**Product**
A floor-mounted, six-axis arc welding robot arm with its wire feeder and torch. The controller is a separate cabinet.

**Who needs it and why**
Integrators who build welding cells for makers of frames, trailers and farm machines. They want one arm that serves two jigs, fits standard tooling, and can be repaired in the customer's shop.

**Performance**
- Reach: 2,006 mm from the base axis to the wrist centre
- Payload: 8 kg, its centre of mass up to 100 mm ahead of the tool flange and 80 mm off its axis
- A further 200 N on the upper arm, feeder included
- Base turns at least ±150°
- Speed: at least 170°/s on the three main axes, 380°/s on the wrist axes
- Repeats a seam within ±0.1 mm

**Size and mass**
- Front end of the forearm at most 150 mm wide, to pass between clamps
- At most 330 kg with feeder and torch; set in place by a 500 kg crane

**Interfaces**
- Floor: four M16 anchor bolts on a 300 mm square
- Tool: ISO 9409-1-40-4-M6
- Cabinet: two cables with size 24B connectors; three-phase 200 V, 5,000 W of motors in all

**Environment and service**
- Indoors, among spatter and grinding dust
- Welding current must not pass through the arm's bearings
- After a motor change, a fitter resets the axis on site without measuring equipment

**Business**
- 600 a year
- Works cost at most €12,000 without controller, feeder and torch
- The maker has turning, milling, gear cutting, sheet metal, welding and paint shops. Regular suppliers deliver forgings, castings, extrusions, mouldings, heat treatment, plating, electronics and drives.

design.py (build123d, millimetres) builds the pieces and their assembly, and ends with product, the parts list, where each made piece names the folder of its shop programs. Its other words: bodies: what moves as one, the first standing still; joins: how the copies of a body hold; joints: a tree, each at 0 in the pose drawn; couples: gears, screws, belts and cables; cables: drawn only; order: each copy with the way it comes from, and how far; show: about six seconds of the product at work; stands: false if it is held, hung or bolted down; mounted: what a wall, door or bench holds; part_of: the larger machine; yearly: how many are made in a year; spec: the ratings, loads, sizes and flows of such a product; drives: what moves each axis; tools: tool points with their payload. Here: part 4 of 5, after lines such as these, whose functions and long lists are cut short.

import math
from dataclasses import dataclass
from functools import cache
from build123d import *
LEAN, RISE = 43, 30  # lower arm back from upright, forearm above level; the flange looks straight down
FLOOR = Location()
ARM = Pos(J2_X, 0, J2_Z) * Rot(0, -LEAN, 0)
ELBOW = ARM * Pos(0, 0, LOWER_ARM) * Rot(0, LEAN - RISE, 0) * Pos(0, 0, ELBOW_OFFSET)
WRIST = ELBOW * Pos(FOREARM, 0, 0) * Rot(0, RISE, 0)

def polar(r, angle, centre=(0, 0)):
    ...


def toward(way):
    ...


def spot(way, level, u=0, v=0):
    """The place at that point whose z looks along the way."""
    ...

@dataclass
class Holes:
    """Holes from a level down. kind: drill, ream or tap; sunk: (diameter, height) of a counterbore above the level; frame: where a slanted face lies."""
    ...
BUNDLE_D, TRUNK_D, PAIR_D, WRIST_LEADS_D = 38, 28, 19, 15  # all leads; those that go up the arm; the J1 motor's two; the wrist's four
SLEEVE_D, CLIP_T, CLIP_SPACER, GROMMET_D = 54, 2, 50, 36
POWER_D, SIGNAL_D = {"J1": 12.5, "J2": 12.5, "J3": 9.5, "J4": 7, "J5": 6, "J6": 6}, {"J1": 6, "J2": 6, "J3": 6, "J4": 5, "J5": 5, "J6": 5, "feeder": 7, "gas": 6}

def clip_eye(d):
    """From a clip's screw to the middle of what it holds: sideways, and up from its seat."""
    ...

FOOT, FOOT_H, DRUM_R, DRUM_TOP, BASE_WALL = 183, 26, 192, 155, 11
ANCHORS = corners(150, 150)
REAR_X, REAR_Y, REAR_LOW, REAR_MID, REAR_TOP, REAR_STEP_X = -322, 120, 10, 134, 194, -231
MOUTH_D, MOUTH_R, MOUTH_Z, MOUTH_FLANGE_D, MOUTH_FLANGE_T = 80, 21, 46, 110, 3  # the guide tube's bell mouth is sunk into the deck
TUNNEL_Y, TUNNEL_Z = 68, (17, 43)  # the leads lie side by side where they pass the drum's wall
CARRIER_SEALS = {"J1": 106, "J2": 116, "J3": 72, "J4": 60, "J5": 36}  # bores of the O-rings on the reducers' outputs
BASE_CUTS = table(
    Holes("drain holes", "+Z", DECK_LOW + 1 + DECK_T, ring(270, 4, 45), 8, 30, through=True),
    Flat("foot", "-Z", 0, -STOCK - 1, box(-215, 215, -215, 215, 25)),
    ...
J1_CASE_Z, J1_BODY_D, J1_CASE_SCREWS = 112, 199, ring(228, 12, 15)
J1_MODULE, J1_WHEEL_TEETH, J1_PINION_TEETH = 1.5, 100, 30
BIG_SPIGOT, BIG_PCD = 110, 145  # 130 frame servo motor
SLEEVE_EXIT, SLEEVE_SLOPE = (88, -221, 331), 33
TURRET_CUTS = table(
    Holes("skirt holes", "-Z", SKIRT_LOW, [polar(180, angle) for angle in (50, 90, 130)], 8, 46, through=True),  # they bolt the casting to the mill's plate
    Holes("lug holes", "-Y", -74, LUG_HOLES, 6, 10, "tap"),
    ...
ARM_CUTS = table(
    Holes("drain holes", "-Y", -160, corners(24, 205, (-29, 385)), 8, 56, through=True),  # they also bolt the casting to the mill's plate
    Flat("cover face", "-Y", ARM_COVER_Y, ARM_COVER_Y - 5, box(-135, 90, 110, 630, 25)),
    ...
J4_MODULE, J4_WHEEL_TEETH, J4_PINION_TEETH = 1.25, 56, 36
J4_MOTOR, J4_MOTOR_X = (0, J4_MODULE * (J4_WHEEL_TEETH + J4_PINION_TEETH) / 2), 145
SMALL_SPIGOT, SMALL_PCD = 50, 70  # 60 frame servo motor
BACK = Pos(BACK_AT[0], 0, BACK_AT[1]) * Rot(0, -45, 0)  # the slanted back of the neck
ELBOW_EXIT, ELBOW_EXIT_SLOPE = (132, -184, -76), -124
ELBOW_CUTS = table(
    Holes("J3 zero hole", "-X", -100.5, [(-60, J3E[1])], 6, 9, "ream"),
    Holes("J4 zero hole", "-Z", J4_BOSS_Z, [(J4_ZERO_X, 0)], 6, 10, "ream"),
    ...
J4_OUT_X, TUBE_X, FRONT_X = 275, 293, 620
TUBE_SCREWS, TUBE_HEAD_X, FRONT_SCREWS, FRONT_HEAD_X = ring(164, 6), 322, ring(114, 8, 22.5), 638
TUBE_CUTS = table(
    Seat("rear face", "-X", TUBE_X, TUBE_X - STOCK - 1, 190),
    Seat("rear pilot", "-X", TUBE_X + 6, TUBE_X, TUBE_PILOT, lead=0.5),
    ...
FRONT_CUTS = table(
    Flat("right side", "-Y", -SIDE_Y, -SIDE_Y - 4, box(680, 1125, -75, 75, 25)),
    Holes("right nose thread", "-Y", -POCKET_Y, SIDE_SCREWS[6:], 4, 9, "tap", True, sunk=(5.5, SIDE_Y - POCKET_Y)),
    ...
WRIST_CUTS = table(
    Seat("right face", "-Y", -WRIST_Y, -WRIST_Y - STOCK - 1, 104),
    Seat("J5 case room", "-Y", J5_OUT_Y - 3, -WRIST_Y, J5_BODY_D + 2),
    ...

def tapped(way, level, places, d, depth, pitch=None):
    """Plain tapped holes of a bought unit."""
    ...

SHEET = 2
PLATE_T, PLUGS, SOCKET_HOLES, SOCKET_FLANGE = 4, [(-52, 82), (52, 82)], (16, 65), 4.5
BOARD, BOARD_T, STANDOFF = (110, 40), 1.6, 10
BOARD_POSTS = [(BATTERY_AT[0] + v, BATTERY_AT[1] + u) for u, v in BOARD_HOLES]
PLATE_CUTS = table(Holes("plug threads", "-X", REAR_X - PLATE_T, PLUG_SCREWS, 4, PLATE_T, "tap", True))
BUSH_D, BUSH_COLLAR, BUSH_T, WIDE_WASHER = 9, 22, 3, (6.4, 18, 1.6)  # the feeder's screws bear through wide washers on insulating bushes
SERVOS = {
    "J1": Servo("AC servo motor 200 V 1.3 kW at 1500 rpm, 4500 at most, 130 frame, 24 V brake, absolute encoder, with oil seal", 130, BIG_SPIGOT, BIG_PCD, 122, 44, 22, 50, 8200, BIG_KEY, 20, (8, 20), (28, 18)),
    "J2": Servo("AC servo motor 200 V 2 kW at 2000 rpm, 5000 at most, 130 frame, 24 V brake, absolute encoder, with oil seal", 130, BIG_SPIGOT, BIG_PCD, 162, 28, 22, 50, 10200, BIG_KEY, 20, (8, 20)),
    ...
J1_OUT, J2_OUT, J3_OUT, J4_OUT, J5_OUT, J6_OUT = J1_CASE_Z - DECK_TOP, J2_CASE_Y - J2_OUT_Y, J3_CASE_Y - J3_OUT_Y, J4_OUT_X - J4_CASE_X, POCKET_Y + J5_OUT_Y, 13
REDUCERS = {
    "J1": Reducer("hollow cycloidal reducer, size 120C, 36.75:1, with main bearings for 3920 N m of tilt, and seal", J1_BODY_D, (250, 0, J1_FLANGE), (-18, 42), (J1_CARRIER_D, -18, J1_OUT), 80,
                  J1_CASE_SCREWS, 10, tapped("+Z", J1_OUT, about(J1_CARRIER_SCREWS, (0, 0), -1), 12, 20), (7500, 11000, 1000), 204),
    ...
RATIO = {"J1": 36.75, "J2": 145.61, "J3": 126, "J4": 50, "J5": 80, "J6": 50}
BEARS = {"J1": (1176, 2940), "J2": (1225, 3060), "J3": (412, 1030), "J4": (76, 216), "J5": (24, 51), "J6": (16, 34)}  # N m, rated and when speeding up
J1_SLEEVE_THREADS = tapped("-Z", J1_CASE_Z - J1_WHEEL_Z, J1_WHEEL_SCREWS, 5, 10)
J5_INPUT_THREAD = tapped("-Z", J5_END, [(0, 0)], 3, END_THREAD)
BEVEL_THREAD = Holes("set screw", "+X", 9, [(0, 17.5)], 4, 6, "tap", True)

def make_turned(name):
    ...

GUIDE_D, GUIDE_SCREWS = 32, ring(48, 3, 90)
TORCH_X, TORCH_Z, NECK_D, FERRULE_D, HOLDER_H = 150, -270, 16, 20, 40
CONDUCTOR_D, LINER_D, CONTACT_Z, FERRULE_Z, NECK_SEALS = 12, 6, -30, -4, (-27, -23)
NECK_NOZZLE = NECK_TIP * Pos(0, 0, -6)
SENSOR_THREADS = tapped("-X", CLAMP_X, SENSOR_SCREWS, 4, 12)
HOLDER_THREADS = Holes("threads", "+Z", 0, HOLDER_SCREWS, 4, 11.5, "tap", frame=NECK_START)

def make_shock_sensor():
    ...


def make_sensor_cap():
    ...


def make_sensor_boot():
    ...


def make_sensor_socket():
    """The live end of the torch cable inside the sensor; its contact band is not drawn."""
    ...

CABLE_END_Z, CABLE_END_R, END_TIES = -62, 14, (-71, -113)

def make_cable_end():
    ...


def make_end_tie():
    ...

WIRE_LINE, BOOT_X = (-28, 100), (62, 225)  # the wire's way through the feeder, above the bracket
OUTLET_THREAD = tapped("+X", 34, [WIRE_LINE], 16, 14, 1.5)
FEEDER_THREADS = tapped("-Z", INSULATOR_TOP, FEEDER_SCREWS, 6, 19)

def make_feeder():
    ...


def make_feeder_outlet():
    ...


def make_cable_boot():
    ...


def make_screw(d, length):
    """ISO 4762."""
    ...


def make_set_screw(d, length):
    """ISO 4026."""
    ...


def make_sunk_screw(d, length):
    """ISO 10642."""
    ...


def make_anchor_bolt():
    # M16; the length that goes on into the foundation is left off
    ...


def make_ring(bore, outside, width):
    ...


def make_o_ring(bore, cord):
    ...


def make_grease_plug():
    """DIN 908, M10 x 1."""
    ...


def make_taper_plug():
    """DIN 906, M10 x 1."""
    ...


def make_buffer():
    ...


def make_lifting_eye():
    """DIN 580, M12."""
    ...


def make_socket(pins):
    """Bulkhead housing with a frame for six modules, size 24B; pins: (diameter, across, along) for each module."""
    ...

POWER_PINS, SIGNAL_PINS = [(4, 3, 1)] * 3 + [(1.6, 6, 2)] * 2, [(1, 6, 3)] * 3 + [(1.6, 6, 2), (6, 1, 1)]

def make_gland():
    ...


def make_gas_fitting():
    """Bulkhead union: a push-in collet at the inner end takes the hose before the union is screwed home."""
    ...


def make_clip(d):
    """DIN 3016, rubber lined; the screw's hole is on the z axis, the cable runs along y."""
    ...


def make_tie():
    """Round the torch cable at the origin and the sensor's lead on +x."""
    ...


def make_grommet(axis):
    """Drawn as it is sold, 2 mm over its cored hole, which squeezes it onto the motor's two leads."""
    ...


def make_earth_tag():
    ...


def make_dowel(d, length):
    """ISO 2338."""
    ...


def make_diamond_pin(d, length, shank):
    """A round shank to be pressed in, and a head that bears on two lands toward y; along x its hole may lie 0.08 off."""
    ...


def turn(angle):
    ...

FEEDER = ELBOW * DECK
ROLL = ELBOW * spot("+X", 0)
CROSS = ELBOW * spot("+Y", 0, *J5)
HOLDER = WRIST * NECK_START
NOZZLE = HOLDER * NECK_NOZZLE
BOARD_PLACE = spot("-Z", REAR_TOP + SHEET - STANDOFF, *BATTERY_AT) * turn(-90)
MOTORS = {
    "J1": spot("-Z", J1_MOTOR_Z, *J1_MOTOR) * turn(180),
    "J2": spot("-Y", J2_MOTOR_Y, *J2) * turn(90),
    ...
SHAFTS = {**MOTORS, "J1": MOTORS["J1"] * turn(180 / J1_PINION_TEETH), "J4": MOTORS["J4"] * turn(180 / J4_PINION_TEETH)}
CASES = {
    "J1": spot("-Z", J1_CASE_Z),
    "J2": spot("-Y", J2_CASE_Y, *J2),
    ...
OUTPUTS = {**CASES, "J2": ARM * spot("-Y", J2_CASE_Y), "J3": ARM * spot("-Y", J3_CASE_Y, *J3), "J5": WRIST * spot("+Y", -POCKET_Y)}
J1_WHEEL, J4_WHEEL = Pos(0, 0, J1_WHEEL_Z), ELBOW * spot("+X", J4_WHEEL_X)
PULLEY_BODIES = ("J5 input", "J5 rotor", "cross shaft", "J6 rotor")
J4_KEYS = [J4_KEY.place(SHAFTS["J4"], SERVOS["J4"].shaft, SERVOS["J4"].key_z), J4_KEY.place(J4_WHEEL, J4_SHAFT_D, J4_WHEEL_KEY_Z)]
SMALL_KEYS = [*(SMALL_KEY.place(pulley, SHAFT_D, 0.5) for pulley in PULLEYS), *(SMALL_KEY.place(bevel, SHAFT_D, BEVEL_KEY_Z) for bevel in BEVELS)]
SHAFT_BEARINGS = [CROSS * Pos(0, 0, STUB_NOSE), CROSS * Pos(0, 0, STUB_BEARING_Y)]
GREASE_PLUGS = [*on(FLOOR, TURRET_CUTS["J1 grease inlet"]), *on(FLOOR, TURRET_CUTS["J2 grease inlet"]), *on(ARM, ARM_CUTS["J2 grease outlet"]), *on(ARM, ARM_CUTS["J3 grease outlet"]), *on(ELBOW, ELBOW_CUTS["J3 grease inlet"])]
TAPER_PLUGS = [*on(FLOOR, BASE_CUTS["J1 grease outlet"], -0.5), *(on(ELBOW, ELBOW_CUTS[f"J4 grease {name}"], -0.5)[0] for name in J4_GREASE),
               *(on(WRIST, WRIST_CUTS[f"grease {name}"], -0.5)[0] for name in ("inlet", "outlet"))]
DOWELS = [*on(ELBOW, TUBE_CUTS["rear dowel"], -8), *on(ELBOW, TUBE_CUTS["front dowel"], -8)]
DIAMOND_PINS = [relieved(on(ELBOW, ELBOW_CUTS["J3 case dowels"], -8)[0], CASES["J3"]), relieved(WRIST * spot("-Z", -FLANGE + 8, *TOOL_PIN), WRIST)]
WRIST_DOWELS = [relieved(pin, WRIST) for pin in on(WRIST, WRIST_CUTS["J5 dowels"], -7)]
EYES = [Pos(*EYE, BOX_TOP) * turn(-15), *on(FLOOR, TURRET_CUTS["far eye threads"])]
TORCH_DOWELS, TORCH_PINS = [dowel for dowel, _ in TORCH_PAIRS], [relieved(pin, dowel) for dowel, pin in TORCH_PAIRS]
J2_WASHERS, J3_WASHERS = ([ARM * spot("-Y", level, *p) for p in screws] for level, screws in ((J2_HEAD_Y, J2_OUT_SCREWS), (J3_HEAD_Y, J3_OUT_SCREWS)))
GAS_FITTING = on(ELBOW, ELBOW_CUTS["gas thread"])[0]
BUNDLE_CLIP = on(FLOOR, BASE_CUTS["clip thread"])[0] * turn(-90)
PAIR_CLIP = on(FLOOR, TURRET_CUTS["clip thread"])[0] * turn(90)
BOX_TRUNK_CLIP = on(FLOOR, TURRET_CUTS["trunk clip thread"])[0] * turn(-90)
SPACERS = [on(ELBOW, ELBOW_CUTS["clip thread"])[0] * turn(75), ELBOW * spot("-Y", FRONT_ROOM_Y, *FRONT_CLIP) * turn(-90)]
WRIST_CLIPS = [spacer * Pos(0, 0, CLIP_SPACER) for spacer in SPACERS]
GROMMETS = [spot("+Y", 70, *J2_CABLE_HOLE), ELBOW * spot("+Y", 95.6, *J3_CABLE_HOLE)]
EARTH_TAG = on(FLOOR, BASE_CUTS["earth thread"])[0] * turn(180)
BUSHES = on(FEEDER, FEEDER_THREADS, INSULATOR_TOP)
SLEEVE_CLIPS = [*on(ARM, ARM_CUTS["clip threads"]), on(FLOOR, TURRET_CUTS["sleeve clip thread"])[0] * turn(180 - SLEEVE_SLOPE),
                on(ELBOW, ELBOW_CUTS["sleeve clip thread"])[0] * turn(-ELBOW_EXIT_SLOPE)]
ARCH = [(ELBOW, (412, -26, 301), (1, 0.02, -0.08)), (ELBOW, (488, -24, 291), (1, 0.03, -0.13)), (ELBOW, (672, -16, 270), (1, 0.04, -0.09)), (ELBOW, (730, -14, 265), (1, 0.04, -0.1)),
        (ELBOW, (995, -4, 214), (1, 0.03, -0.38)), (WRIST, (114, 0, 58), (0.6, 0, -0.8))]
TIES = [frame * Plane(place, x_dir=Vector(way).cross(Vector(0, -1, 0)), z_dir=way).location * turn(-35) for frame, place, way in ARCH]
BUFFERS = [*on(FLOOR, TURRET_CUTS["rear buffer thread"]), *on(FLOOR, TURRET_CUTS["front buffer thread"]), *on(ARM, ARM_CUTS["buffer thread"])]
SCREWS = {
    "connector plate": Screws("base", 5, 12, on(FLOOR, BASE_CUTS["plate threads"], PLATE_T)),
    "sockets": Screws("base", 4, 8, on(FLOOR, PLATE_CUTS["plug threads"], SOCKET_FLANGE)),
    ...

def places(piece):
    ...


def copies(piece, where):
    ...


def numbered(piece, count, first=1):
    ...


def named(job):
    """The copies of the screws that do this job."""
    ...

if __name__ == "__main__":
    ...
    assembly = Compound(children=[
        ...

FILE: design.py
        MOTORS["J4"] * Pos(0, 0, 0.6) * make_o_ring(SMALL_SPIGOT, 1.6),  # J4 motor O ring-1
        Pos(0, 0, MOUTH_Z + 0.75) * make_o_ring(MOUTH_D, 2),  # J1 tube O ring-1
        OUTPUTS["J1"] * Pos(0, 0, J1_OUT + 0.75) * make_o_ring(CARRIER_SEALS["J1"], 2),  # J1 carrier O ring-1
        OUTPUTS["J2"] * Pos(0, 0, J2_OUT + 0.75) * make_o_ring(CARRIER_SEALS["J2"], 2),  # J2 carrier O ring-1
        OUTPUTS["J3"] * Pos(0, 0, J3_OUT + 0.75) * make_o_ring(CARRIER_SEALS["J3"], 2),  # J3 carrier O ring-1
        OUTPUTS["J4"] * Pos(0, 0, J4_OUT + 0.75) * make_o_ring(CARRIER_SEALS["J4"], 2),  # J4 carrier O ring-1
        ROLL * Pos(0, 0, TUBE_X + 4.25) * make_o_ring(GUIDE_D, 2),  # J4 tube O ring-1
        OUTPUTS["J5"] * Pos(0, 0, J5_OUT - 0.575) * make_o_ring(CARRIER_SEALS["J5"], 1.5),  # J5 carrier O ring-1
        CASES["J1"] * Pos(0, 0, 0.575) * make_o_ring(REDUCERS["J1"].groove, 1.5),  # J1 O ring-1
        CASES["J2"] * Pos(0, 0, 0.575) * make_o_ring(REDUCERS["J2"].groove, 1.5),  # J2 O ring-1
        CASES["J3"] * Pos(0, 0, 0.575) * make_o_ring(REDUCERS["J3"].groove, 1.5),  # J3 O ring-1
        CASES["J4"] * Pos(0, 0, 0.575) * make_o_ring(REDUCERS["J4"].groove, 1.5),  # J4 O ring-1
        CASES["J6"] * Pos(0, 0, 0.575) * make_o_ring(REDUCERS["J6"].groove, 1.5),  # J6 O ring-1
        *copies(make_grease_plug(), GREASE_PLUGS),  # Grease plug
        *copies(make_taper_plug(), TAPER_PLUGS),  # Taper plug
        *copies(make_buffer(), BUFFERS),  # Buffer
        *copies(make_lifting_eye(), EYES),  # Lifting eye
        spot("-X", REAR_X - PLATE_T, *PLUGS[0]) * make_socket(POWER_PINS),  # Power socket-1
        spot("-X", REAR_X - PLATE_T, *PLUGS[1]) * make_socket(SIGNAL_PINS),  # Signal socket-1
        *copies(make_ring(3, 4.2, STANDOFF), [spot("-Z", REAR_TOP + SHEET, *post) for post in BOARD_POSTS]),  # Standoff
        *copies(make_ring(17, 30, 3), [Pos(*at, FOOT_H) for at in ANCHORS]),  # Anchor washer
        *copies(make_anchor_bolt(), [Pos(*at, FOOT_H + 3) for at in ANCHORS]),  # Anchor bolt
        BUNDLE_CLIP * make_clip(BUNDLE_D),  # Bundle clip-1
        BOX_TRUNK_CLIP * make_clip(TRUNK_D),  # Trunk clip-1
        PAIR_CLIP * make_clip(PAIR_D),  # J1 lead clip-1
        *copies(make_clip(WRIST_LEADS_D), WRIST_CLIPS),  # Wrist lead clip
        *copies(make_clip(SLEEVE_D), SLEEVE_CLIPS),  # Sleeve clip
        *copies(make_ring(6.4, 12, CLIP_SPACER), SPACERS),  # Clip spacer
        *copies(make_tie(), TIES),  # Cable tie
        *copies(make_end_tie(), [WRIST * Pos(TORCH_X, 0, z) * turn(40) for z in END_TIES]),  # End tie
        GROMMETS[0] * make_grommet("J2"),  # Grommet-1
        GROMMETS[1] * make_grommet("J3"),  # J3 grommet-1
        EARTH_TAG * make_earth_tag(),  # Earth tag-1
        *copies(make_turned("Insulating bush"), BUSHES),  # Insulating bush
        *copies(make_ring(*WIDE_WASHER), [bush * Pos(0, 0, BUSH_T) for bush in BUSHES]),  # Wide washer
        *copies(make_dowel(6, 16), DOWELS),  # Dowel
        *copies(make_diamond_pin(6, 16, 7.5), DIAMOND_PINS),  # Diamond pin
        *copies(make_diamond_pin(5, 12, 6.5), WRIST_DOWELS),  # Wrist dowel
        *copies(make_dowel(4, 10), TORCH_DOWELS),  # Torch dowel
        *copies(make_diamond_pin(4, 10, 4.5), TORCH_PINS),  # Torch diamond pin
        *copies(make_ring(13, 24, 2.5), J2_WASHERS),  # Washer M12
        *copies(make_ring(10.5, 20, 2), J3_WASHERS),  # Washer M10
        ELBOW * ELBOW_CUTS["gland thread"].spots()[0] * make_gland(),  # Gland-1
        GAS_FITTING * make_gas_fitting(),  # Gas fitting-1
        FEEDER * make_feeder(),  # Feeder-1
        FEEDER * make_feeder_outlet(),  # Feeder outlet-1
        FEEDER * make_cable_boot(),  # Cable boot-1
        WRIST * make_shock_sensor(),  # Shock sensor-1
        WRIST * make_sensor_cap(),  # Sensor cap-1
        WRIST * make_sensor_boot(),  # Sensor boot-1
        HOLDER * make_sensor_socket(),  # Sensor socket-1
        WRIST * make_cable_end(),  # Cable end-1
        *copies(make_screw(3, 8), places("Screw M3x8")),  # Screw M3x8
        *copies(make_screw(3, 10), places("Screw M3x10")),  # Screw M3x10
        *copies(make_screw(4, 8), places("Screw M4x8")),  # Screw M4x8
        *copies(make_screw(4, 10), places("Screw M4x10")),  # Screw M4x10
        *copies(make_screw(4, 12), places("Screw M4x12")),  # Screw M4x12
        *copies(make_screw(4, 16), places("Screw M4x16")),  # Screw M4x16
        *copies(make_screw(4, 20), places("Screw M4x20")),  # Screw M4x20
        *copies(make_screw(4, 45), places("Screw M4x45")),  # Screw M4x45
        *copies(make_screw(5, 10), places("Screw M5x10")),  # Screw M5x10
        *copies(make_screw(5, 12), places("Screw M5x12")),  # Screw M5x12
        *copies(make_screw(5, 16), places("Screw M5x16")),  # Screw M5x16
        *copies(make_screw(5, 22), places("Screw M5x22")),  # Screw M5x22
        *copies(make_screw(6, 12), places("Screw M6x12")),  # Screw M6x12
        *copies(make_screw(6, 16), places("Screw M6x16")),  # Screw M6x16
        *copies(make_screw(6, 25), places("Screw M6x25")),  # Screw M6x25
        *copies(make_screw(6, 30), places("Screw M6x30")),  # Screw M6x30
        *copies(make_screw(6, 35), places("Screw M6x35")),  # Screw M6x35
        *copies(make_screw(6, 40), places("Screw M6x40")),  # Screw M6x40
        *copies(make_screw(6, 45), places("Screw M6x45")),  # Screw M6x45
        *copies(make_screw(6, 65), places("Screw M6x65")),  # Screw M6x65
        *copies(make_screw(6, 70), places("Screw M6x70")),  # Screw M6x70
        *copies(make_screw(8, 16), places("Screw M8x16")),  # Screw M8x16
        *copies(make_screw(8, 25), places("Screw M8x25")),  # Screw M8x25
        *copies(make_screw(8, 70), places("Screw M8x70")),  # Screw M8x70
        *copies(make_screw(10, 35), places("Screw M10x35")),  # Screw M10x35
        *copies(make_screw(10, 45), places("Screw M10x45")),  # Screw M10x45
        *copies(make_screw(12, 35), places("Screw M12x35")),  # Screw M12x35
        *copies(make_screw(12, 40), places("Screw M12x40")),  # Screw M12x40
        *copies(make_sunk_screw(3, 10), places("Countersunk screw M3x10")),  # Countersunk screw M3x10
        *copies(make_sunk_screw(8, 20), places("Countersunk screw M8x20")),  # Countersunk screw M8x20
        *copies(make_set_screw(4, 4), places("Set screw M4x4")),  # Set screw M4x4
        *copies(make_set_screw(6, 5), places("Set screw M6x5")),  # Set screw M6x5
        *copies(make_set_screw(6, 6), places("Set screw M6x6")),  # Set screw M6x6
        *copies(make_set_screw(6, 12), places("Set screw M6x12")),  # Set screw M6x12
    ])

PAINT, BLACK = "#d3dfba paint", "#2a2329 paint"  # Munsell 10GY 9/1
COUPLING_NAME = "torch cable coupling M16x1.5 with its boot"
SENSOR_NAME = "torch shock sensor with insulated mount and contact socket, break contact 24 V and torch cable end"
NECK_NAME = "insulated swan neck for robot torches, 45 degrees, 350 A, air cooled, with keyed ferrule"
INSULATOR_NAME = "nozzle insulator of glass-bonded mica, 500 C, with brass threads M12x1 and M18x1"
STANDARDS = {"Screw": "ISO4762", "Set screw": "ISO4026", "Countersunk screw": "ISO10642"}


def made(folder, material, finish):
    return {"folder": folder, "material": material, "finish": finish}


def bought(name, finish, grams, material=None, threads=None):
    return {"bought": name, "finish": finish, "grams": grams, **({"material": material} if material else {}), **({"threads": threads} if threads else {})}


def o_ring(bore, cord):
    return {"bought": f"ORING {bore}x{cord}", "material": "rubber NBR"}


def screw(s):
    """A short cap screw stretches too little to keep its preload: it is bought with a locking patch, which holds again after a cover has been off."""
    patch = " with thread lock patch DIN 267-28" if s.kind == "Screw" and s.length <= 3 * s.d else ""
    return {"bought": f"{STANDARDS[s.kind]} M{s.d}x{s.length}{patch}", "finish": "zinc steel" if s.d == 5 else "blackened steel"}


def clamp(d, grams):
    return bought(f"cable clamp DIN 3016, rubber lined, {d} x 15", "zinc steel", grams)


def stud(d, pitch, length, start=0):
    return [{"male": True, "d": d, "pitch": pitch, "from": [0, 0, start], "to": [0, 0, start - length]}]


def nut(*sizes):
    return [{**stud(*sizes)[0], "male": False}]


def motor(axis):
    m = SERVOS[axis]
    return bought(m.name, BLACK, round(0.75 * m.grams), threads=m.thread and tapped("+Z", 0, m.holes(), m.thread, m.flange).threads())


def rotor(axis):
    m = SERVOS[axis]
    return bought(m.name, "steel", round(0.25 * m.grams), threads=m.end and m.end_thread().threads())


def reducer(axis, part):
    g = REDUCERS[axis]
    holes = (None, g.threads, {"J1": J1_SLEEVE_THREADS, "J5": J5_INPUT_THREAD}.get(axis))[part]
    return bought(g.name, "blackened steel" if part == 0 else "steel", g.grams[part], threads=holes and holes.threads())


PIECES = {
    "Base": made("base", "cast iron", PAINT),
    "Connector plate": made("connector_plate", "mild steel S235", PAINT),
    "Battery lid": made("battery_lid", "steel DC01", PAINT),
    "J1 stop": made("j1_stop", "structural steel S355", PAINT),
    "Battery board": made("battery_board", "FR4", "green plastic"),
    "J1 guide tube": made("j1_guide_tube", "ductile iron", BLACK),
    "Turret": made("turret", "ductile iron", PAINT),
    "Motor cover": made("motor_cover", "steel DC01", PAINT),
    "Box lid": made("box_lid", "steel DC01", PAINT),
    "Lower arm": made("lower_arm", "aluminium A356", PAINT),
    "Channel cover": made("channel_cover", "aluminium 5052-H32", PAINT),
    "Elbow housing": made("elbow_housing", "aluminium A356", PAINT),
    "Elbow cover": made("elbow_cover", "aluminium A356", PAINT),
    "Back cover": made("back_cover", "aluminium 5052-H32", PAINT),
    "Feeder bracket": made("feeder_bracket", "mild steel S235", PAINT),

    "Feeder insulator": made("feeder_insulator", "phenolic laminate", "#7a3a16 plastic"),
    "Roll flange": made("roll_flange", "aluminium 6061-T6", PAINT),
    "J4 guide tube": made("j4_guide_tube", "steel C45", "blackened steel"),
    "Forearm tube": made("forearm_tube", "aluminium A356", PAINT),
    "Front housing": made("front_housing", "aluminium A356", PAINT),
    "Side cover": made("side_cover", "aluminium A356", PAINT),
    "J5 motor plate": made("j5_motor_plate", "mild steel S235", "zinc steel"),
    "J6 motor plate": made("j6_motor_plate", "mild steel S235", "zinc steel"),
    "Bearing stub": made("bearing_stub", "alloy steel 42CrMo4", "blackened steel"),
    "Wrist body": made("wrist_body", "aluminium A356", PAINT),
    "Tool flange": made("tool_flange", "steel C45", "blackened steel"),
    "J1 wheel": made("j1_wheel", "case-hardening steel 16MnCr5", "steel"),
    "J1 pinion": made("j1_pinion", "case-hardening steel 16MnCr5", "steel"),
    "J4 wheel": made("j4_wheel", "case-hardening steel 16MnCr5", "steel"),
    "J4 pinion": made("j4_pinion", "case-hardening steel 16MnCr5", "steel"),
    "Pulley": made("pulley", "aluminium 6061-T6", "aluminium"),
    "Pulley cap": made("pulley_cap", "free-cutting steel 11SMnPb30", "zinc steel"),
    "Pinion cap": made("pinion_cap", "steel C45", "blackened steel"),
    "Insulating bush": made("insulating_bush", "phenolic laminate", "#7a3a16 plastic"),
    "Cross shaft": made("cross_shaft", "alloy steel 42CrMo4", "steel"),
    "Gear spacer": made("gear_spacer", "brass C360", "brass"),
    "Pulley spacer": made("pulley_spacer", "bearing steel 100Cr6", "steel"),
    "Torch adapter": made("torch_adapter", "aluminium 6061-T6", "aluminium"),
    "Torch bracket": made("torch_bracket", "aluminium 6061-T6", BLACK),
    "Neck holder": made("neck_holder", "brass C360", "brass"),
    "Neck ring": made("neck_ring", "silicone", "white plastic"),
    "Gas diffuser": made("gas_diffuser", "brass C360", "brass"),
    "Gas nozzle": made("gas_nozzle", "copper", "nickel"),
    "Contact tip": bought("contact tip M6 x 40 of CuCrZr for wire 1.2, 350 A", "copper", 13, "copper", stud(6, 1, 6.5, 42.5)),
    "J1 motor": motor("J1"),
    "J1 rotor": rotor("J1"),
    "J1 reducer case": reducer("J1", 0),
    "J1 reducer output": reducer("J1", 1),
    "J1 reducer input": reducer("J1", 2),
    "J2 motor": motor("J2"),
    "J2 rotor": rotor("J2"),
    "J2 reducer case": reducer("J2", 0),
    "J2 reducer output": reducer("J2", 1),
    "J2 reducer input": reducer("J2", 2),
    "J3 motor": motor("J3"),
    "J3 rotor": rotor("J3"),
    "J3 reducer case": reducer("J3", 0),
    "J3 reducer output": reducer("J3", 1),
    "J3 reducer input": reducer("J3", 2),
    "J4 motor": motor("J4"),
    "J4 rotor": rotor("J4"),
    "J4 reducer case": reducer("J4", 0),
    "J4 reducer output": reducer("J4", 1),
    "J4 reducer input": reducer("J4", 2),
    "J5 motor": motor("J5"),
    "J5 rotor": rotor("J5"),
    "J5 reducer case": reducer("J5", 0),
    "J5 reducer output": reducer("J5", 1),
    "J5 reducer input": reducer("J5", 2),
    "J6 motor": motor("J6"),
    "J6 rotor": rotor("J6"),
    "J6 reducer case": reducer("J6", 0),
    "J6 reducer output": reducer("J6", 1),
    "J6 reducer input": reducer("J6", 2),
    "Key": bought("parallel key DIN 6885 A 6x6x28", "steel", 7),
    "J4 key": bought("parallel key DIN 6885 A 5x5x20", "steel", 3.7),
    "Wrist key": bought("parallel key DIN 6885 A 2x2x8", "steel", 0.25),
    "Mitre gear": bought("mitre gear, module 1.25, 20 teeth, hardened, bore 8 with keyway", "steel", 28, threads=BEVEL_THREAD.threads()),
    "J5 belt": bought("timing belt HTD 501-3M-6", "black rubber", 8, "rubber CR"),
    "J6 belt": bought("timing belt HTD 645-3M-6", "black rubber", 10, "rubber CR"),
    "Wrist bearing inner": {"bought": "BEARING 6805"},
    "Wrist bearing outer": {"bought": "BEARING 6805"},
    "Shaft bearing inner": {"bought": "BEARING 688"},
    "Shaft bearing outer": {"bought": "BEARING 688"},
    "J1 seal": bought("radial shaft seal 55x70x8", "black rubber", 22, "rubber NBR"),
    "J4 seal": bought("radial shaft seal 32x42x7", "black rubber", 9, "rubber NBR"),
    "Wrist seal": bought("radial shaft seal 40x47x4", "black rubber", 4, "rubber NBR"),
    "Shaft seal": bought("radial shaft seal 10x16x4", "black rubber", 1.2, "rubber NBR"),
    "Motor O ring": o_ring(BIG_SPIGOT, 2),
    "J4 motor O ring": o_ring(SMALL_SPIGOT, 1.6),
    "J1 tube O ring": o_ring(MOUTH_D, 2),
    "J1 carrier O ring": o_ring(CARRIER_SEALS["J1"], 2),
    "J2 carrier O ring": o_ring(CARRIER_SEALS["J2"], 2),
    "J3 carrier O ring": o_ring(CARRIER_SEALS["J3"], 2),
    "J4 carrier O ring": o_ring(CARRIER_SEALS["J4"], 2),
    "J4 tube O ring": o_ring(GUIDE_D, 2),
    "J5 carrier O ring": o_ring(CARRIER_SEALS["J5"], 1.5),
    "J1 O ring": o_ring(REDUCERS["J1"].groove, 1.5),
    "J2 O ring": o_ring(REDUCERS["J2"].groove, 1.5),
    "J3 O ring": o_ring(REDUCERS["J3"].groove, 1.5),
    "J4 O ring": o_ring(REDUCERS["J4"].groove, 1.5),
    "J6 O ring": o_ring(REDUCERS["J6"].groove, 1.5),
    "Neck O ring": {**o_ring(9.5, 1.5), "material": "rubber FKM"},
    "Grease plug": bought("screw plug DIN 908 M10x1 with sealing ring", "zinc steel", 6, threads=stud(10, 1, 8)),
    "Taper plug": bought("taper screw plug DIN 906 M10x1", "blackened steel", 4, threads=stud(10, 1, 8)),
    "Buffer": bought("urethane buffer 44x15 with M8 stud", "#e6be62 plastic", 40, threads=stud(8, 1.25, 12)),
    "Lifting eye": bought("eye bolt DIN 580 M12", "brass", 180, "steel C45", stud(12, 1.75, 20.5)),
    "Power socket": bought("heavy-duty connector 24B, keyed bulkhead housing with earth contact and modules: 9 contacts 690 V 40 A, 24 contacts 250 V 10 A", "grey paint", 380),
    "Signal socket": bought("heavy-duty connector 24B, keyed bulkhead housing with modules: 54 contacts 50 V 4 A, 12 contacts 10 A, one for gas", "grey paint", 340),
    "Standoff": {"bought": "STANDOFF M3x10"},
    "Anchor washer": {"bought": "ISO7089 M16", "finish": "brass"},
    "Anchor bolt": {**bought("anchor bolt M16 with hexagon head", "brass", 85, "steel C45", stud(16, 2, FOOT_H + 3)), "hosted": True},
    "Bundle clip": clamp(BUNDLE_D, 22),
    "Trunk clip": clamp(TRUNK_D, 18),
    "J1 lead clip": clamp(PAIR_D, 13),
    "Wrist lead clip": clamp(WRIST_LEADS_D, 11),
    "Sleeve clip": clamp(SLEEVE_D, 30),
    "Clip spacer": bought("spacer sleeve 6.4x12x50", "zinc steel", 32, "mild steel S235"),
    "Cable tie": bought("cable tie 4.8 wide", "black plastic", 1, "PA6"),
    "End tie": bought("cable tie 3.6 wide", "black plastic", 0.6, "PA6"),
    "Grommet": bought("split strain relief grommet for a hole of 36 and cables of 12.5 and 6", "black rubber", 17, "rubber CR"),
    "J3 grommet": bought("split strain relief grommet for a hole of 36 and cables of 9.5 and 6", "black rubber", 18, "rubber CR"),
    "Earth tag": bought("toothed earth ring terminal M6, 4 mm2", "nickel", 2, "copper"),
    "Wide washer": bought("large washer ISO 7093 M6, 6.4x18x1.6", "zinc steel", 2.8, "mild steel S235"),
    "Dowel": {"bought": "ISO2338 6x16"},
    "Diamond pin": bought("diamond dowel pin 6x16, hardened and ground, shank p6", "steel", 3),
    "Wrist dowel": bought("diamond dowel pin 5x12, hardened and ground, shank p6", "steel", 1.6),
    "Torch dowel": {"bought": "ISO2338 4x10"},
    "Torch diamond pin": bought("diamond dowel pin 4x10, hardened and ground, shank p6", "steel", 0.8),
    "Washer M12": {"bought": "ISO7089 M12", "finish": "blackened steel"},  # 300 HV, as the next
    "Washer M10": {"bought": "ISO7089 M10", "finish": "blackened steel"},
    "Gland": {"bought": "GLAND M16", "finish": "nickel"},
    "Gas fitting": bought("bulkhead union M14x1 for shielding gas, push-in for hose 6 inside and hose 9 outside", "brass", 45, threads=stud(14, 1, 12)),
    "Feeder": bought("four-roll wire feeder 24 V 80 W with gas valve", "#453f49 plastic", 3600, threads=OUTLET_THREAD.threads() + FEEDER_THREADS.threads()),
    "Feeder outlet": bought(COUPLING_NAME, "brass", 120, threads=[{**OUTLET_THREAD.threads()[0], "male": True, "to": [22, *WIRE_LINE]}]),
    "Cable boot": bought(COUPLING_NAME, "#1f7fb0 plastic", 250),
    "Shock sensor": bought(SENSOR_NAME, "aluminium", 450, threads=SENSOR_THREADS.threads()),
    "Sensor cap": bought(SENSOR_NAME, "brass", 80),
    "Sensor boot": bought(SENSOR_NAME, "black rubber", 290, threads=HOLDER_THREADS.threads()),
    "Sensor socket": bought(SENSOR_NAME, "brass", 40),
    "Cable end": bought(SENSOR_NAME, "white plastic", 90),
    "Torch neck": bought(NECK_NAME, "nickel", 110, "stainless steel 304"),
    "Neck insulation": bought(NECK_NAME, "white plastic", 17, "phenolic laminate"),
    "Neck conductor": bought(NECK_NAME, "copper", 175, "copper", [{**stud(CONDUCTOR_D, 1, 0)[0], **{end: list((NECK_NOZZLE * Pos(0, 0, z)).position) for end, z in (("from", 3), ("to", -9))}}]),
    "Nozzle insulator": bought(INSULATOR_NAME, "white plastic", 10, threads=nut(12, 1, 19, 28)),
    "Insulator bush": bought(INSULATOR_NAME, "brass", 36, threads=stud(18, 1, 13.5, 25.5)),
    **{s.piece: screw(s) for s in SCREWS.values()},
}
# Threads that the shop cuts
PLANNED = {"Base": BASE_CUTS, "Connector plate": PLATE_CUTS, "Turret": TURRET_CUTS, "Lower arm": ARM_CUTS, "Elbow housing": ELBOW_CUTS, "Forearm tube": TUBE_CUTS, "Front housing": FRONT_CUTS, "Wrist body": WRIST_CUTS}
for name, cuts in PLANNED.items():
    PIECES[name]["threads"] = [thread for cut in cuts.values() if isinstance(cut, Holes) for thread in cut.threads()]
PIECES["Gas diffuser"]["threads"] = nut(CONDUCTOR_D, 1, 13, 4) + nut(6, 1, 10, 44) + stud(12, 1, 13, 25)
PIECES["Gas nozzle"]["threads"] = nut(18, 1, 16, 28)

BODIES = {
    "base": ["Base-1", "Connector plate-1", "Battery lid-1", "Battery board-1", "J1 stop-1", "J1 guide tube-1", "J1 reducer output-1", "J1 tube O ring-1", "J1 carrier O ring-1", "Power socket-1",
        "Signal socket-1", *numbered("Standoff", 4), *numbered("Anchor washer", 4), *numbered("Anchor bolt", 4), "Earth tag-1", "Bundle clip-1", "Taper plug-1"],
    "turret": ["Turret-1", "Motor cover-1", "Box lid-1", "J1 motor-1", "J1 reducer case-1", "J2 motor-1", "J2 reducer case-1", "J1 seal-1", "J1 O ring-1", "J2 O ring-1", *numbered("Lifting eye", len(EYES)),
        "J1 lead clip-1", "Trunk clip-1", "Sleeve clip-3", "Motor O ring-1", "Motor O ring-2", "Buffer-1", "Buffer-2", *numbered("Grease plug", 2), "Grommet-1"],
    "lower arm": ["Lower arm-1", "Channel cover-1", "J2 reducer output-1", "J3 reducer output-1", "J2 carrier O ring-1", "J3 carrier O ring-1", *numbered("Sleeve clip", 2), "Buffer-3",
        *numbered("Grease plug", 2, 3), *numbered("Washer M12", len(J2_WASHERS)), *numbered("Washer M10", len(J3_WASHERS))],
    "elbow": ["Elbow housing-1", "Elbow cover-1", "Back cover-1", "Feeder bracket-1", "Feeder insulator-1", "J3 motor-1", "J3 reducer case-1", "J4 motor-1", "J4 reducer case-1", "J4 seal-1",
        "J4 motor O ring-1", "J3 O ring-1", "J4 O ring-1", *numbered("Cable tie", 5), *numbered("Insulating bush", 4), "Gland-1", "Gas fitting-1", "Feeder-1", "Feeder outlet-1",
        "Cable boot-1", "Motor O ring-3", "Grease plug-5", *numbered("Taper plug", 2, 2), "J3 grommet-1", *numbered("Wide washer", 4), "Diamond pin-1", "Sleeve clip-4", "Clip spacer-1", "Wrist lead clip-1"],
    "forearm": ["Roll flange-1", "J4 guide tube-1", "Forearm tube-1", "Front housing-1", *numbered("Side cover", 2), "J5 motor plate-1", "J6 motor plate-1", "Bearing stub-1",
        "J4 reducer output-1", "J5 motor-1", "J5 reducer case-1", "J6 motor-1", "J5 belt-1", "J6 belt-1", "Wrist bearing inner-1", *numbered("Shaft bearing outer", 2),
        "J4 carrier O ring-1", "J4 tube O ring-1", "Shaft seal-1", *numbered("Dowel", 2), "Clip spacer-2", "Wrist lead clip-2"],
    "wrist": ["Wrist body-1", "J5 reducer output-1", "J6 reducer case-1", "Wrist bearing outer-1", "Wrist seal-1", "J5 carrier O ring-1", "J6 O ring-1", *numbered("Taper plug", 2, 4), *numbered("Wrist dowel", 3)],
    "flange": ["Tool flange-1", "Torch adapter-1", "Torch bracket-1", "Neck holder-1", "Torch neck-1", "Neck insulation-1", "Neck conductor-1", *numbered("Neck O ring", 2), *numbered("Neck ring", 2),
        "Gas diffuser-1", "Nozzle insulator-1", "Insulator bush-1", "Gas nozzle-1", "Contact tip-1", "J6 reducer output-1", "Diamond pin-2", *numbered("Torch dowel", len(TORCH_DOWELS)),
        *numbered("Torch diamond pin", len(TORCH_PINS)), "Shock sensor-1", "Sensor cap-1", "Sensor boot-1", "Sensor socket-1", "Cable end-1", "Cable tie-6", *numbered("End tie", 2)],
    "J1 input": ["J1 wheel-1", "J1 reducer input-1"],
    "J1 rotor": ["J1 pinion-1", "Pinion cap-1", "J1 rotor-1", "Key-1"],
    "J4 input": ["J4 wheel-1", "J4 reducer input-1", "J4 key-2"],
    "J4 rotor": ["J4 pinion-1", "J4 rotor-1", "J4 key-1"],
    "cross shaft": ["Cross shaft-1", "Gear spacer-1", "Pulley spacer-1", *numbered("Shaft bearing inner", 2), "Mitre gear-1", "Wrist key-5"],
    "J2 rotor": ["J2 rotor-1", "J2 reducer input-1", "Key-2"],
    "J3 rotor": ["J3 rotor-1", "J3 reducer input-1", "Key-3"],
    "J5 rotor": ["J5 rotor-1"],
    "J5 input": ["J5 reducer input-1"],
    "J6 rotor": ["J6 rotor-1"],
    "J6 input": ["J6 reducer input-1", "Mitre gear-2", "Wrist key-6"],
}
for k, body in enumerate(PULLEY_BODIES):
    BODIES[body] += [f"{piece}-{k + 1}" for piece in ("Pulley", "Pulley cap", "Wrist key")]
for job, screws in SCREWS.items():
    BODIES[screws.body] += named(job)


def at(place, *shift):
    return [round(c, 3) for c in (place * Pos(*shift or (0, 0, 0))).position]


def along(place, way="+Z"):
    return [round(c, 6) for c in (place * Pos(toward(way))).position - place.position]


def hinge(name, on, moves, place, way="+Z", span=None, **more):
    return {"name": name, "type": "hinge", "on": on, "moves": moves, "at": at(place), "axis": along(place, way), **({"range": span} if span else {}), **more}


# With the torch on, J3 folds fully only with the wrist opened,
# J5 bends fully up only with the torch turned aside, and J6 turns all round only near the straight wrist; the controller keeps these limits, "after" names one such pose
JOINTS = [
    hinge("J1", "base", "turret", Pos(0, 0, J1_CASE_Z), "+Z", [-170, 170]),
    hinge("J2", "turret", "lower arm", CASES["J2"], "-Z", [LEAN - 100, LEAN + 155]),
    hinge("J3", "lower arm", "elbow", CASES["J3"], "+Z", [LEAN - RISE - 80, LEAN - RISE + 105], after={"J5": 90}),
    hinge("J4", "elbow", "forearm", CASES["J4"], "+Z", [-180, 180]),
    hinge("J5", "forearm", "wrist", WRIST, "-Y", [RISE - 50, RISE + 230], after={"J6": 90}),
    hinge("J6", "wrist", "flange", CASES["J6"], "+Z", [-360, 360]),
    hinge("J1 input", "turret", "J1 input", J1_WHEEL),
    hinge("J1 rotor", "turret", "J1 rotor", MOTORS["J1"], "-Z"),
    hinge("J2 rotor", "turret", "J2 rotor", MOTORS["J2"], "-Z"),
    hinge("J3 rotor", "elbow", "J3 rotor", MOTORS["J3"]),
    hinge("J4 input", "elbow", "J4 input", CASES["J4"]),
    hinge("J4 rotor", "elbow", "J4 rotor", MOTORS["J4"]),
    hinge("J5 input", "forearm", "J5 input", CASES["J5"], "-Z"),
    hinge("J5 rotor", "forearm", "J5 rotor", MOTORS["J5"]),
    hinge("J6 input", "wrist", "J6 input", CASES["J6"] * Pos(0, 0, -20)),
    hinge("cross shaft", "wrist", "cross shaft", SHAFT_BEARINGS[0]),
    hinge("J6 rotor", "forearm", "J6 rotor", MOTORS["J6"]),
]


def unit(follows, axis, sense):
    return {"follows": follows, "drive": axis, "ratio": sense * RATIO[axis], "between": [f"{axis} reducer input-1", f"{axis} reducer output-1"], "unit": True}


# The cross shaft is counted against the wrist and the J6 motor against the forearm, so that motor also turns one turn for each turn of J5
COUPLES = [
    unit("J1 input", "J1", -1),
    {"follows": "J1 rotor", "drive": "J1 input", "ratio": -J1_WHEEL_TEETH / J1_PINION_TEETH, "between": ["J1 pinion-1", "J1 wheel-1"]},
    unit("J2 rotor", "J2", 1),
    unit("J3 rotor", "J3", -1),
    unit("J4 input", "J4", -1),
    {"follows": "J4 rotor", "drive": "J4 input", "ratio": -J4_WHEEL_TEETH / J4_PINION_TEETH, "between": ["J4 pinion-1", "J4 wheel-1"]},
    unit("J5 input", "J5", -1),
    {"follows": "J5 rotor", "drive": "J5 input", "between": ["Pulley-2", "Pulley-1"], "belt": "J5 belt-1"},
    unit("J6 input", "J6", -1),
    {"follows": "cross shaft", "drive": "J6 input", "ratio": -1, "between": ["Mitre gear-1", "Mitre gear-2"]},
    {"follows": "J6 rotor", "drive": "cross shaft", "between": ["Pulley-4", "Pulley-3"], "belt": "J6 belt-1"},
]


def drive(axis, watts, rpm, ratio, speed, efficiency=0.8, **more):
    """Rated torque of the motor through its gearing; three times that for a moment; neither above what the reducer bears."""
    rated = efficiency * ratio * watts / (rpm * math.pi / 30)
    return {"joint": axis, "by": [f"{axis} motor-1", f"{axis} rotor-1"], "rated": int(min(rated, BEARS[axis][0])), "peak": int(min(3 * rated, BEARS[axis][1])), "speed": speed, "brake": True, **more}


DRIVES = [
    drive("J1", 1300, 1500, RATIO["J1"] * J1_WHEEL_TEETH / J1_PINION_TEETH, 195),
    drive("J2", 2000, 2000, RATIO["J2"], 200),
    drive("J3", 1000, 2000, RATIO["J3"], 200),
    drive("J4", 400, 3000, RATIO["J4"] * J4_WHEEL_TEETH / J4_PINION_TEETH, 430, 0.45),  # the seals of the hollow reducer drag with 0.85 N m
    drive("J5", 200, 3000, RATIO["J5"], 430),
    drive("J6", 100, 3000, RATIO["J6"], 630, **{"with": "J5"}),
]


def put(copies, place=FLOOR, way="+Z", travel=60, **more):
    return {"put": [copies] if isinstance(copies, str) else copies, "from": along(place, way), "travel": travel, **more}


def screw_in(job):
    return put(named(job), SCREWS[job].places[0], "+Z", SCREWS[job].length + 12)


def group(name, *steps):
    return {"group": name, "steps": list(steps)}


def servo(axis):
    return {"put": [f"{axis} motor-1", f"{axis} rotor-1"]}


def gearbox(axis):
    return {"put": [f"{axis} reducer {part}-1" for part in ("case", "output", "input")[:2 if axis in ("J2", "J3") else 3]]}


def big_motor(axis, k, screw, *on_shaft):
    return group(f"{axis} drive", servo(axis), put(f"Motor O ring-{k}", MOTORS[axis]), put(f"Key-{k}", SHAFTS[axis], "+X", 12), *(put(piece, MOTORS[axis]) for piece in on_shaft), screw_in(screw))


def keyed(k, hub):
    """A key of the wrist, and the pulley or gear that goes over it."""
    seat, way = SMALL_KEYS[k - 1], "-Z" if "gear" in hub else "+Z"
    return {"put": [f"Wrist key-{k}"], "path": [[1.6 * c for c in along(seat, "+X")], [14 * c for c in along(seat, way)]]}, put(hub, seat, way, 25)


def belt_motor(axis, k):
    return group(f"{axis} drive", servo(axis), put(f"{axis} motor plate-1", MOTORS[axis], travel=25), screw_in(f"{axis} motor"), *keyed(k, f"Pulley-{k}"))


def belt(axis, *pulleys):
    """The belt goes straight onto its open pulleys, then their caps; it is tensioned in the motor plate's slots."""
    return put(f"{axis} belt-1", MOTORS[axis], travel=15), *(step for k in pulleys for step in (put(f"Pulley cap-{k}", MOTORS[axis], travel=10), screw_in(f"pulley {k}")))


def dowels(k, frame, way):
    return put([f"Torch dowel-{k}", f"Torch diamond pin-{k}"], frame, way, 12)


# Screws of drives and links are class 12.9, and they and all set screws go in with thread locker unless they have a patch; those that bear on aluminium without a washer,
# or go into it, are tightened as class 8.8, but for those of the J3 case, which go three diameters deep and take their full 15 N m. The feeder's screws take 6 N m.
# The gear spacer is the shim that sets the mitre gears' backlash. All covers are bedded in liquid gasket.
# The harness is pulled in before its clips and the covers go on, and has no step of its own
ORDER = [
    {"put": ["Base-1"]},
    put("J1 carrier O ring-1", travel=110), put("Earth tag-1", FLOOR, "-X", 150), screw_in("earth"), put("Taper plug-1", TAPER_PLUGS[0], travel=15),
    group("J1 gear", gearbox("J1"), put("J1 wheel-1"), screw_in("J1 wheel"), put("J1 O ring-1")),
    group("turret", {"put": ["Turret-1"]}, put("J1 seal-1", FLOOR, "-Z", 80), put("@J1 gear", FLOOR, "-Z", 120), screw_in("J1 case")),
    put("@turret", travel=160), screw_in("J1 output"), put("J1 stop-1", FLOOR, "+Y", 230), screw_in("J1 stop"),
    put("J1 tube O ring-1", FLOOR, "-Z"), put("J1 guide tube-1", FLOOR, "-Z", 210), screw_in("J1 guide tube"), put("Grease plug-1", travel=220),
    put("Bundle clip-1", FLOOR, "-Z"), screw_in("base clip"),
    big_motor("J1", 1, "J1 pinion", "J1 pinion-1", "Pinion cap-1"), put("@J1 drive", travel=280), screw_in("J1 motor"), put("J1 lead clip-1", travel=140), screw_in("well clip"),
    group("J2 gear", gearbox("J2"), put("J2 O ring-1", CASES["J2"], "-Z", 90)), put("@J2 gear", CASES["J2"], travel=120), screw_in("J2 case"),
    big_motor("J2", 2, "J2 input", "J2 reducer input-1"), put("@J2 drive", MOTORS["J2"], "-Z", 130), screw_in("J2 motor"), put("Grease plug-2", GREASE_PLUGS[1], travel=20), put("Grommet-1", GROMMETS[0], travel=20),
    put("Buffer-1", BUFFERS[0], travel=20), put("Buffer-2", BUFFERS[1], travel=20), put(numbered("Lifting eye", len(EYES)), travel=30),
    group("lower arm", {"put": ["Lower arm-1"]}, put(["J2 carrier O ring-1", "J3 carrier O ring-1"], ARM, "+Y", 40), screw_in("J2 gauge"), screw_in("J3 gauge")),
    put("@lower arm", ARM, "-Y", 80), put(numbered("Washer M12", len(J2_WASHERS)), ARM, "-Y", 90), screw_in("J2 output"),
    put(numbered("Grease plug", 2, 3), ARM, "-Y", 120), put("Buffer-3", BUFFERS[2], travel=20),
    group("J3 gear", gearbox("J3"), put("J3 O ring-1", CASES["J3"], "-Z", 90)),
    big_motor("J3", 3, "J3 input", "J3 reducer input-1"),
    group("J4 gear", gearbox("J4"), put("J4 O ring-1", CASES["J4"], "-Z", 90), put("J4 key-2", J4_KEYS[1], "+X", 12), put("J4 wheel-1", CASES["J4"], "-Z", 40), screw_in("J4 wheel")),
    group("J4 drive", servo("J4"), put("J4 motor O ring-1", MOTORS["J4"], travel=40), put("J4 key-1", J4_KEYS[0], "+X", 12), put("J4 pinion-1", MOTORS["J4"], travel=40), screw_in("J4 pinion")),
    group("roll flange", {"put": ["Roll flange-1"]}, put("J4 carrier O ring-1", ROLL, "-Z", 15), put("Dowel-1", ROLL, travel=20)),
    group("elbow", {"put": ["Elbow housing-1"]}, put("Diamond pin-1", CASES["J3"], travel=30), put("@J3 gear", CASES["J3"], travel=130), screw_in("J3 case"),
          put("@J3 drive", MOTORS["J3"], "-Z", 180), screw_in("J3 motor"), put("Grease plug-5", GREASE_PLUGS[4], travel=20), put("J3 grommet-1", GROMMETS[1], travel=20),
          put("@J4 gear", CASES["J4"], travel=130), screw_in("J4 case"), put("J4 seal-1", ELBOW, "-X", 270), put("@J4 drive", ELBOW, "-X", 260), screw_in("J4 motor"),
          put("@roll flange", ROLL), screw_in("J4 output"), put("J4 tube O ring-1", ROLL, travel=15), put("J4 guide tube-1", ROLL, travel=175), screw_in("J4 guide tube"),
          *(put(f"Taper plug-{k + 1}", TAPER_PLUGS[k], travel=15) for k in (1, 2)), screw_in("nose 1"), screw_in("nose 2"),
          put("Clip spacer-1", ELBOW, travel=210), {"put": ["Wrist lead clip-1"], "path": [[25 * c for c in along(ELBOW, "+Y")], [170 * c for c in along(ELBOW)]]}, screw_in("neck clip")),
    put("@elbow", ARM, "+Y", 140), put(numbered("Washer M10", len(J3_WASHERS)), ARM, "-Y", 90), screw_in("J3 output"),
    group("forearm tube", {"put": ["Forearm tube-1"]}, put("Dowel-2", ROLL, travel=20)), put("@forearm tube", ROLL), screw_in("tube"),
    group("tool flange", {"put": ["Tool flange-1"]}, put("Diamond pin-2", WRIST, "-Z", 20)),
    group("J6 gear", gearbox("J6"), put("J6 O ring-1", WRIST, "+Z", 70), *keyed(6, "Mitre gear-2"), screw_in("mitre gear 2"), put("@tool flange", WRIST, "-Z", 20), screw_in("J6 output")),
    group("cross shaft", {"put": ["Cross shaft-1"]}, put(["Shaft bearing inner-1", "Shaft bearing outer-1"], CROSS, "-Z", 20), put("Gear spacer-1", CROSS, "-Z", 20),
          *keyed(5, "Mitre gear-1"), screw_in("mitre gear 1")),
    group("stub", {"put": ["Bearing stub-1"]}, put(["Wrist bearing inner-1", "Wrist bearing outer-1"], CROSS, "-Z", 30), put("@cross shaft", CROSS, "-Z"),
          put(["Shaft bearing inner-2", "Shaft bearing outer-2"], CROSS, travel=25), put("Pulley spacer-1", CROSS, travel=20), put("Shaft seal-1", CROSS, travel=20), *keyed(3, "Pulley-3")),
    group("J5 gear", gearbox("J5"), put("J5 carrier O ring-1", ELBOW, "+Y", 10), *keyed(1, "Pulley-1")),
    belt_motor("J5", 2), belt_motor("J6", 4),
    group("wrist body", {"put": ["Wrist body-1"]}, put(numbered("Wrist dowel", 3), ELBOW, "-Y", 35), put("Wrist seal-1", CROSS, travel=15),
          *(put(f"Taper plug-{k + 1}", TAPER_PLUGS[k], travel=15) for k in (3, 4))),
    group("wrist", {"put": ["Front housing-1"]}, put("Clip spacer-2", ELBOW, "-Y", 110), put("Wrist lead clip-2", ELBOW, "-X", 120), screw_in("front clip"),
          put("@wrist body", ELBOW, "+X", 120), put("@J5 gear", ELBOW, "-Y"), screw_in("J5 case"), screw_in("J5 output"),
          put("@stub", CROSS), screw_in("stub"), put("@J6 gear", WRIST, "-Z", 90), screw_in("J6 case"),
          put("@J5 drive", ELBOW, "-Y", 125), screw_in("J5 plate"), put("@J6 drive", ELBOW, "+Y", 125), screw_in("J6 plate"), *belt("J5", 1, 2), *belt("J6", 3, 4)),
    put("@wrist", ROLL),
    *[{"put": [screw], "path": [[32 * c for c in along(ROLL)], [60 * c for c in along(ELBOW, (0, y, z))]]} for screw, (y, z) in zip(named("front housing"), FRONT_SCREWS)],
    group("connector plate", {"put": ["Connector plate-1"]}, put(["Power socket-1", "Signal socket-1"], FLOOR, "-X", 40), screw_in("sockets")),
    put("@connector plate", FLOOR, "-X"), screw_in("connector plate"),
    group("battery lid", {"put": ["Battery lid-1"]}, put(numbered("Standoff", 4), travel=15), put("Battery board-1", BOARD_PLACE, travel=20), screw_in("board")),
    put("@battery lid"), screw_in("battery lid"),
    put(["Trunk clip-1", "Sleeve clip-3"], FLOOR, "-Y", 70), screw_in("box clips"), put("Sleeve clip-4", ELBOW, "-Y", 70), screw_in("elbow clip"),
    put("Motor cover-1", travel=15), screw_in("motor cover"), put("Box lid-1", FLOOR, "-Y"), screw_in("lid"), screw_in("lid bolts"),
    *[{"put": [f"Sleeve clip-{k + 1}"], "path": [[run * c for c in along(ARM)], [90 * c for c in along(ARM, "-Y")]]} for k, run in enumerate((-36, 36))], screw_in("arm clips"),
    put("Channel cover-1", ARM, "-Y"), screw_in("channel cover"), put("Elbow cover-1", ELBOW, "-Y"), screw_in("elbow cover"), put("Back cover-1", ELBOW * BACK, travel=15), screw_in("back cover"),
    put("Side cover-1", ELBOW, "-Y"), screw_in("right cover"), put("Side cover-2", ELBOW, "+Y"), screw_in("left cover"),
    put("Gland-1", ELBOW, "+X", 20), put("Gas fitting-1", GAS_FITTING, travel=25),
    group("feeder", {"put": ["Feeder bracket-1"]}, screw_in("conduit"), put("Feeder insulator-1", FEEDER), put("Feeder-1", FEEDER), put(numbered("Insulating bush", 4), FEEDER, "-Z", 15),
          put(numbered("Wide washer", 4), FEEDER, "-Z", 10), screw_in("feeder"), put(["Feeder outlet-1", "Cable boot-1"], FEEDER, "+X", 120)),
    put("@feeder", FEEDER), screw_in("feeder bracket"),
    group("adapter", {"put": ["Torch adapter-1"]}, dowels(1, WRIST, "+X")), put("@adapter", WRIST, "-Z", 20), screw_in("adapter"),
    group("torch bracket", {"put": ["Torch bracket-1"]}, dowels(2, WRIST, "+X")), put("@torch bracket", WRIST, "+X", 20), screw_in("torch bracket"),
    put(["Shock sensor-1", "Sensor cap-1", "Sensor boot-1", "Sensor socket-1", "Cable end-1"], WRIST, "+X", 30), screw_in("sensor"),
    group("holder", {"put": ["Neck holder-1"]}, dowels(3, HOLDER, "-Z")), put("@holder", HOLDER, travel=30), screw_in("holder"),
    group("neck", {"put": ["Torch neck-1", "Neck insulation-1", "Neck conductor-1"]}, put("Neck O ring-2", HOLDER, "-Z", 15), put("Neck O ring-1", HOLDER, "-Z", 15),
          {"put": ["Neck ring-1"], "along": "Torch neck-1"}, put("Neck ring-2", NOZZLE, travel=35), put("Gas diffuser-1", NOZZLE, travel=25), put("Contact tip-1", NOZZLE, travel=20),
          put(["Nozzle insulator-1", "Insulator bush-1"], NOZZLE, travel=95), put("Gas nozzle-1", NOZZLE, travel=70)),
    put("@neck", HOLDER, travel=80), screw_in("neck 1"), screw_in("neck 2"),
    {"put": numbered("Cable tie", len(TIES)) + numbered("End tie", 2), "in_place": "tied"},
    *[{"put": [f"Anchor {part}-{k + 1}"], "path": [[0, 0, 55], [2 * x, 2 * y, 0]]} for part in ("washer", "bolt") for k, (x, y) in enumerate(ANCHORS)],
]
JOINS = [
    *[[standoff, "Battery lid-1", "press"] for standoff in numbered("Standoff", 4)],
    ["J1 seal-1", "Turret-1", "press"], ["J4 seal-1", "Elbow housing-1", "press"], ["Wrist seal-1", "Wrist body-1", "press"], ["Shaft seal-1", "Bearing stub-1", "press"],
    ["Diamond pin-2", "Tool flange-1", "press"], ["Dowel-1", "Roll flange-1", "press"], ["Dowel-2", "Forearm tube-1", "press"],
    *[[f"{pin}-{k + 1}", piece, "press"] for k, piece in enumerate(("Torch adapter-1", "Torch bracket-1", "Neck holder-1")) for pin in ("Torch dowel", "Torch diamond pin")],
    *[[tie, "Cable end-1", "tie"] for tie in numbered("End tie", len(END_TIES))],
    ["Diamond pin-1", "Elbow housing-1", "press"], *[[dowel, "Wrist body-1", "press"] for dowel in numbered("Wrist dowel", 3)],
    ["Neck ring-1", "Torch neck-1", "press"], ["Neck ring-2", "Torch neck-1", "press"], ["Grommet-1", "Turret-1", "press"], ["J3 grommet-1", "Elbow housing-1", "press"],
]


def via(body, frame, place, way):
    """A point on a cable's way, and the direction in which the cable runs there."""
    return [body, at(frame, *place), along(frame, way)]


def clipped(body, clip, d, run=0, way="+Y"):
    """The point of a cable in a clip's eye, or so far along from it."""
    side, up = clip_eye(d)
    return via(body, clip, Vector(-side, 0, up) + run * toward(way), way)


def base_bend(angle):
    x, z = polar(BASE_BEND_R, angle - 90, BASE_BEND)
    return via("base", FLOOR, (x, 0, z), (polar(1, angle)[0], 0, polar(1, angle)[1]))


# All leads rise through J1. They bend round the guide tube's bell mouth, clear of it and of the floor, the thick ones outermost. Above the tube they part into three loops,
# each clamped at its far end, so that every lead twists by less than 360 degrees a metre
BASE_BEND, BASE_BEND_R = (-53, 81), 58
RISER = [*[clipped("base", BUNDLE_CLIP, BUNDLE_D, run) for run in (-8, 8)], *map(base_bend, (0, 45, 90)), via("turret", FLOOR, (2, 0, 205), "+Z")]
J1_LOOP = [via("turret", FLOOR, (13, -6, 326), "+Z"), via("turret", FLOOR, (20, 35.5, 368), (0.17, 1, 0)), via("turret", FLOOR, (27, 77, 326), "-Z"),
           *[clipped("turret", PAIR_CLIP, PAIR_D, run) for run in (-7, 8)]]
# The trunk goes on to the elbow. Its two sleeves are clamped at both ends, where the leads are taped tight in them; each passes close by its joint's axis, so that it needs nearly the same length at every angle
SLEEVE_WAY, ELBOW_WAY = along(Rot(0, SLEEVE_SLOPE, 0)), along(Rot(0, ELBOW_EXIT_SLOPE, 0), "-Z")
SHOULDER_SLEEVE = [clipped("turret", SLEEVE_CLIPS[2], SLEEVE_D, -16, "-Y"), via("turret", FLOOR, SLEEVE_EXIT, SLEEVE_WAY), via("turret", FLOOR, (186, -250, 500), (0.1, 0, 1)),
                   *[clipped("lower arm", SLEEVE_CLIPS[0], SLEEVE_D, run) for run in (-50, 16)]]

ELBOW_SLEEVE = [*[clipped("lower arm", SLEEVE_CLIPS[1], SLEEVE_D, run) for run in (-16, 25)], via("elbow", ELBOW, (-12, -192, -160), (0.66, 0.03, 0.75)), via("elbow", ELBOW, ELBOW_EXIT, ELBOW_WAY),
                clipped("elbow", SLEEVE_CLIPS[3], SLEEVE_D, 9, "-Y")]
TRUNK = [
    via("turret", FLOOR, (-8, -20, 262), (0, -1, 1)), via("turret", FLOOR, (-14, -78, 282), (-0.35, -1, -0.1)), via("turret", FLOOR, (-58, -128, 270), (-0.9, -1, -0.25)), via("turret", FLOOR, (-82, -180, 256), (0, -1, -0.25)),
    *[clipped("turret", BOX_TRUNK_CLIP, TRUNK_D, run) for run in (-8, 8)], *SHOULDER_SLEEVE, *ELBOW_SLEEVE,
    via("elbow", ELBOW, (200, -146, -18), (0, 1, 0.55)), via("elbow", ELBOW, (146, -106, 0), (-1, 0.15, 0.1)), via("elbow", ELBOW, (99, -62, 0), (-0.15, 1, 0)),
]
# The wrist's leads swing round in the neck to their clip, and twist freely from there through the J4 guide tube to the clip in the front housing
WRIST_WAY = [via("elbow", ELBOW, (66, -34, 0), (-1, 0.2, 0)), via("elbow", ELBOW, (38, -2, 0), "+Y"), *[clipped("elbow", WRIST_CLIPS[0], WRIST_LEADS_D, run, "-Y") for run in (-8, 8)],
             via("elbow", ELBOW, (J4_MOTOR_X + 4, 0, 0), "+X"), via("forearm", ELBOW, (TUBE_X + 17, 0, 0), "+X"), *[clipped("forearm", WRIST_CLIPS[1], WRIST_LEADS_D, run) for run in (-8, 8)]]
# For each socket its leads from the bottom up, with their places in the riser and in the trunk or the J1 loop
LEADS = [
    {"J1": ((10.5, 1.5), (3, 0)), "J2": ((6.5, -10.5), None), "J3": ((-12, -5.5), (-8, -4)), "J4": ((-4, -8), (9, -5)), "J5": ((-9, -13), (-3, -10.5)), "J6": ((-3, -15.5), (3.5, -10))},
    {"J1": ((5, 10), (-6.3, 0)), "J2": ((11, 11.3), None), "J3": ((-14, 2.5), (-10, 4)), "J4": ((-2, 4.5), (5, 0)), "J5": ((-8, 1), (-2.5, 2.5)), "J6": ((-9.5, 6.5), (-4.5, 8)),
     "feeder": ((-8, 13), (6.5, 8)), "gas": ((-1, 14), (10.5, 2))},
]
WRIST_PLACES = {"J5": ((-3, -1.5), (-2.5, 4)), "J6": ((3, -1.5), (2.5, 4))}
TRUNK_LAY, WRIST_LAY = 7, 11  # degrees that a bundle is laid round from one point to the next


def lane(points, side, place, lay=0):
    """The way of the lead that keeps this place in its bundle; side: where the place's first size points at the start."""
    out = []
    for (*_, before), (body, centre, way) in zip(points[:1] + points, points):
        before, way = Vector(before), Vector(way)
        side = (side - (before + way) * (side.dot(way) / (1 + before.dot(way)))).normalized().rotate(Axis((0, 0, 0), way), lay)
        out.append([body, list(Vector(centre) + side * place[0] + way.cross(side) * place[1]), list(way)])
    return out


def harness(name, socket, way, *onward, finish="black rubber"):
    """From a socket at the back of the base, flat through the tunnel, up through J1, along its way and on to its plug."""
    sizes, (risen, beyond), (y, z) = (POWER_D, SIGNAL_D)[socket], LEADS[socket][name], PLUGS[socket]
    rank = sum(d + 1.5 for d in list(sizes.values())[:list(sizes).index(name)]) + sizes[name] / 2 + 0.5
    upright, flat = Vector(REAR_X - PLATE_T + 22, y, z - 50 + rank), Vector(-196, math.copysign(rank, y), TUNNEL_Z[1] - 11.5 - risen[0] / 2)
    slanted = (upright + flat) / 2 + Vector(-4, flat.Y / 5, rank / 7)
    start = [via("base", FLOOR, upright, "+X"), via("base", FLOOR, slanted, flat - upright - Vector(30, 0, 0)), via("base", FLOOR, flat, "+X")]
    return {"d": sizes[name], "finish": finish, "through": start + lane(RISER, toward("-Z"), risen) + lane(RISER[-1:] + way, toward("+X"), beyond or risen, 0 if way is J1_LOOP else TRUNK_LAY)[1:] + list(onward)}


def plug(axis, body, k, side):
    """The cable's end, which comes into the side of a motor's angled plug."""
    mouth, r = SERVOS[axis].plugs()[k], ((15, 11) if SERVOS[axis].big else (5.5, 4.5))[k]
    return via(body, MOTORS[axis], mouth - Vector(0, r / 2, 0) + r * toward(side), -toward(side))


def tied(x):
    """Through the ties of the torch cable, so far beside its middle."""
    return [via("flange" if frame is WRIST else "elbow", tie, (x, 0, 0), "+Z") for (frame, *_), tie in zip(ARCH, TIES)]


def to_wrist(axis, k):
    return lane(WRIST_WAY, Vector(along(ELBOW)), WRIST_PLACES[axis][k], WRIST_LAY)
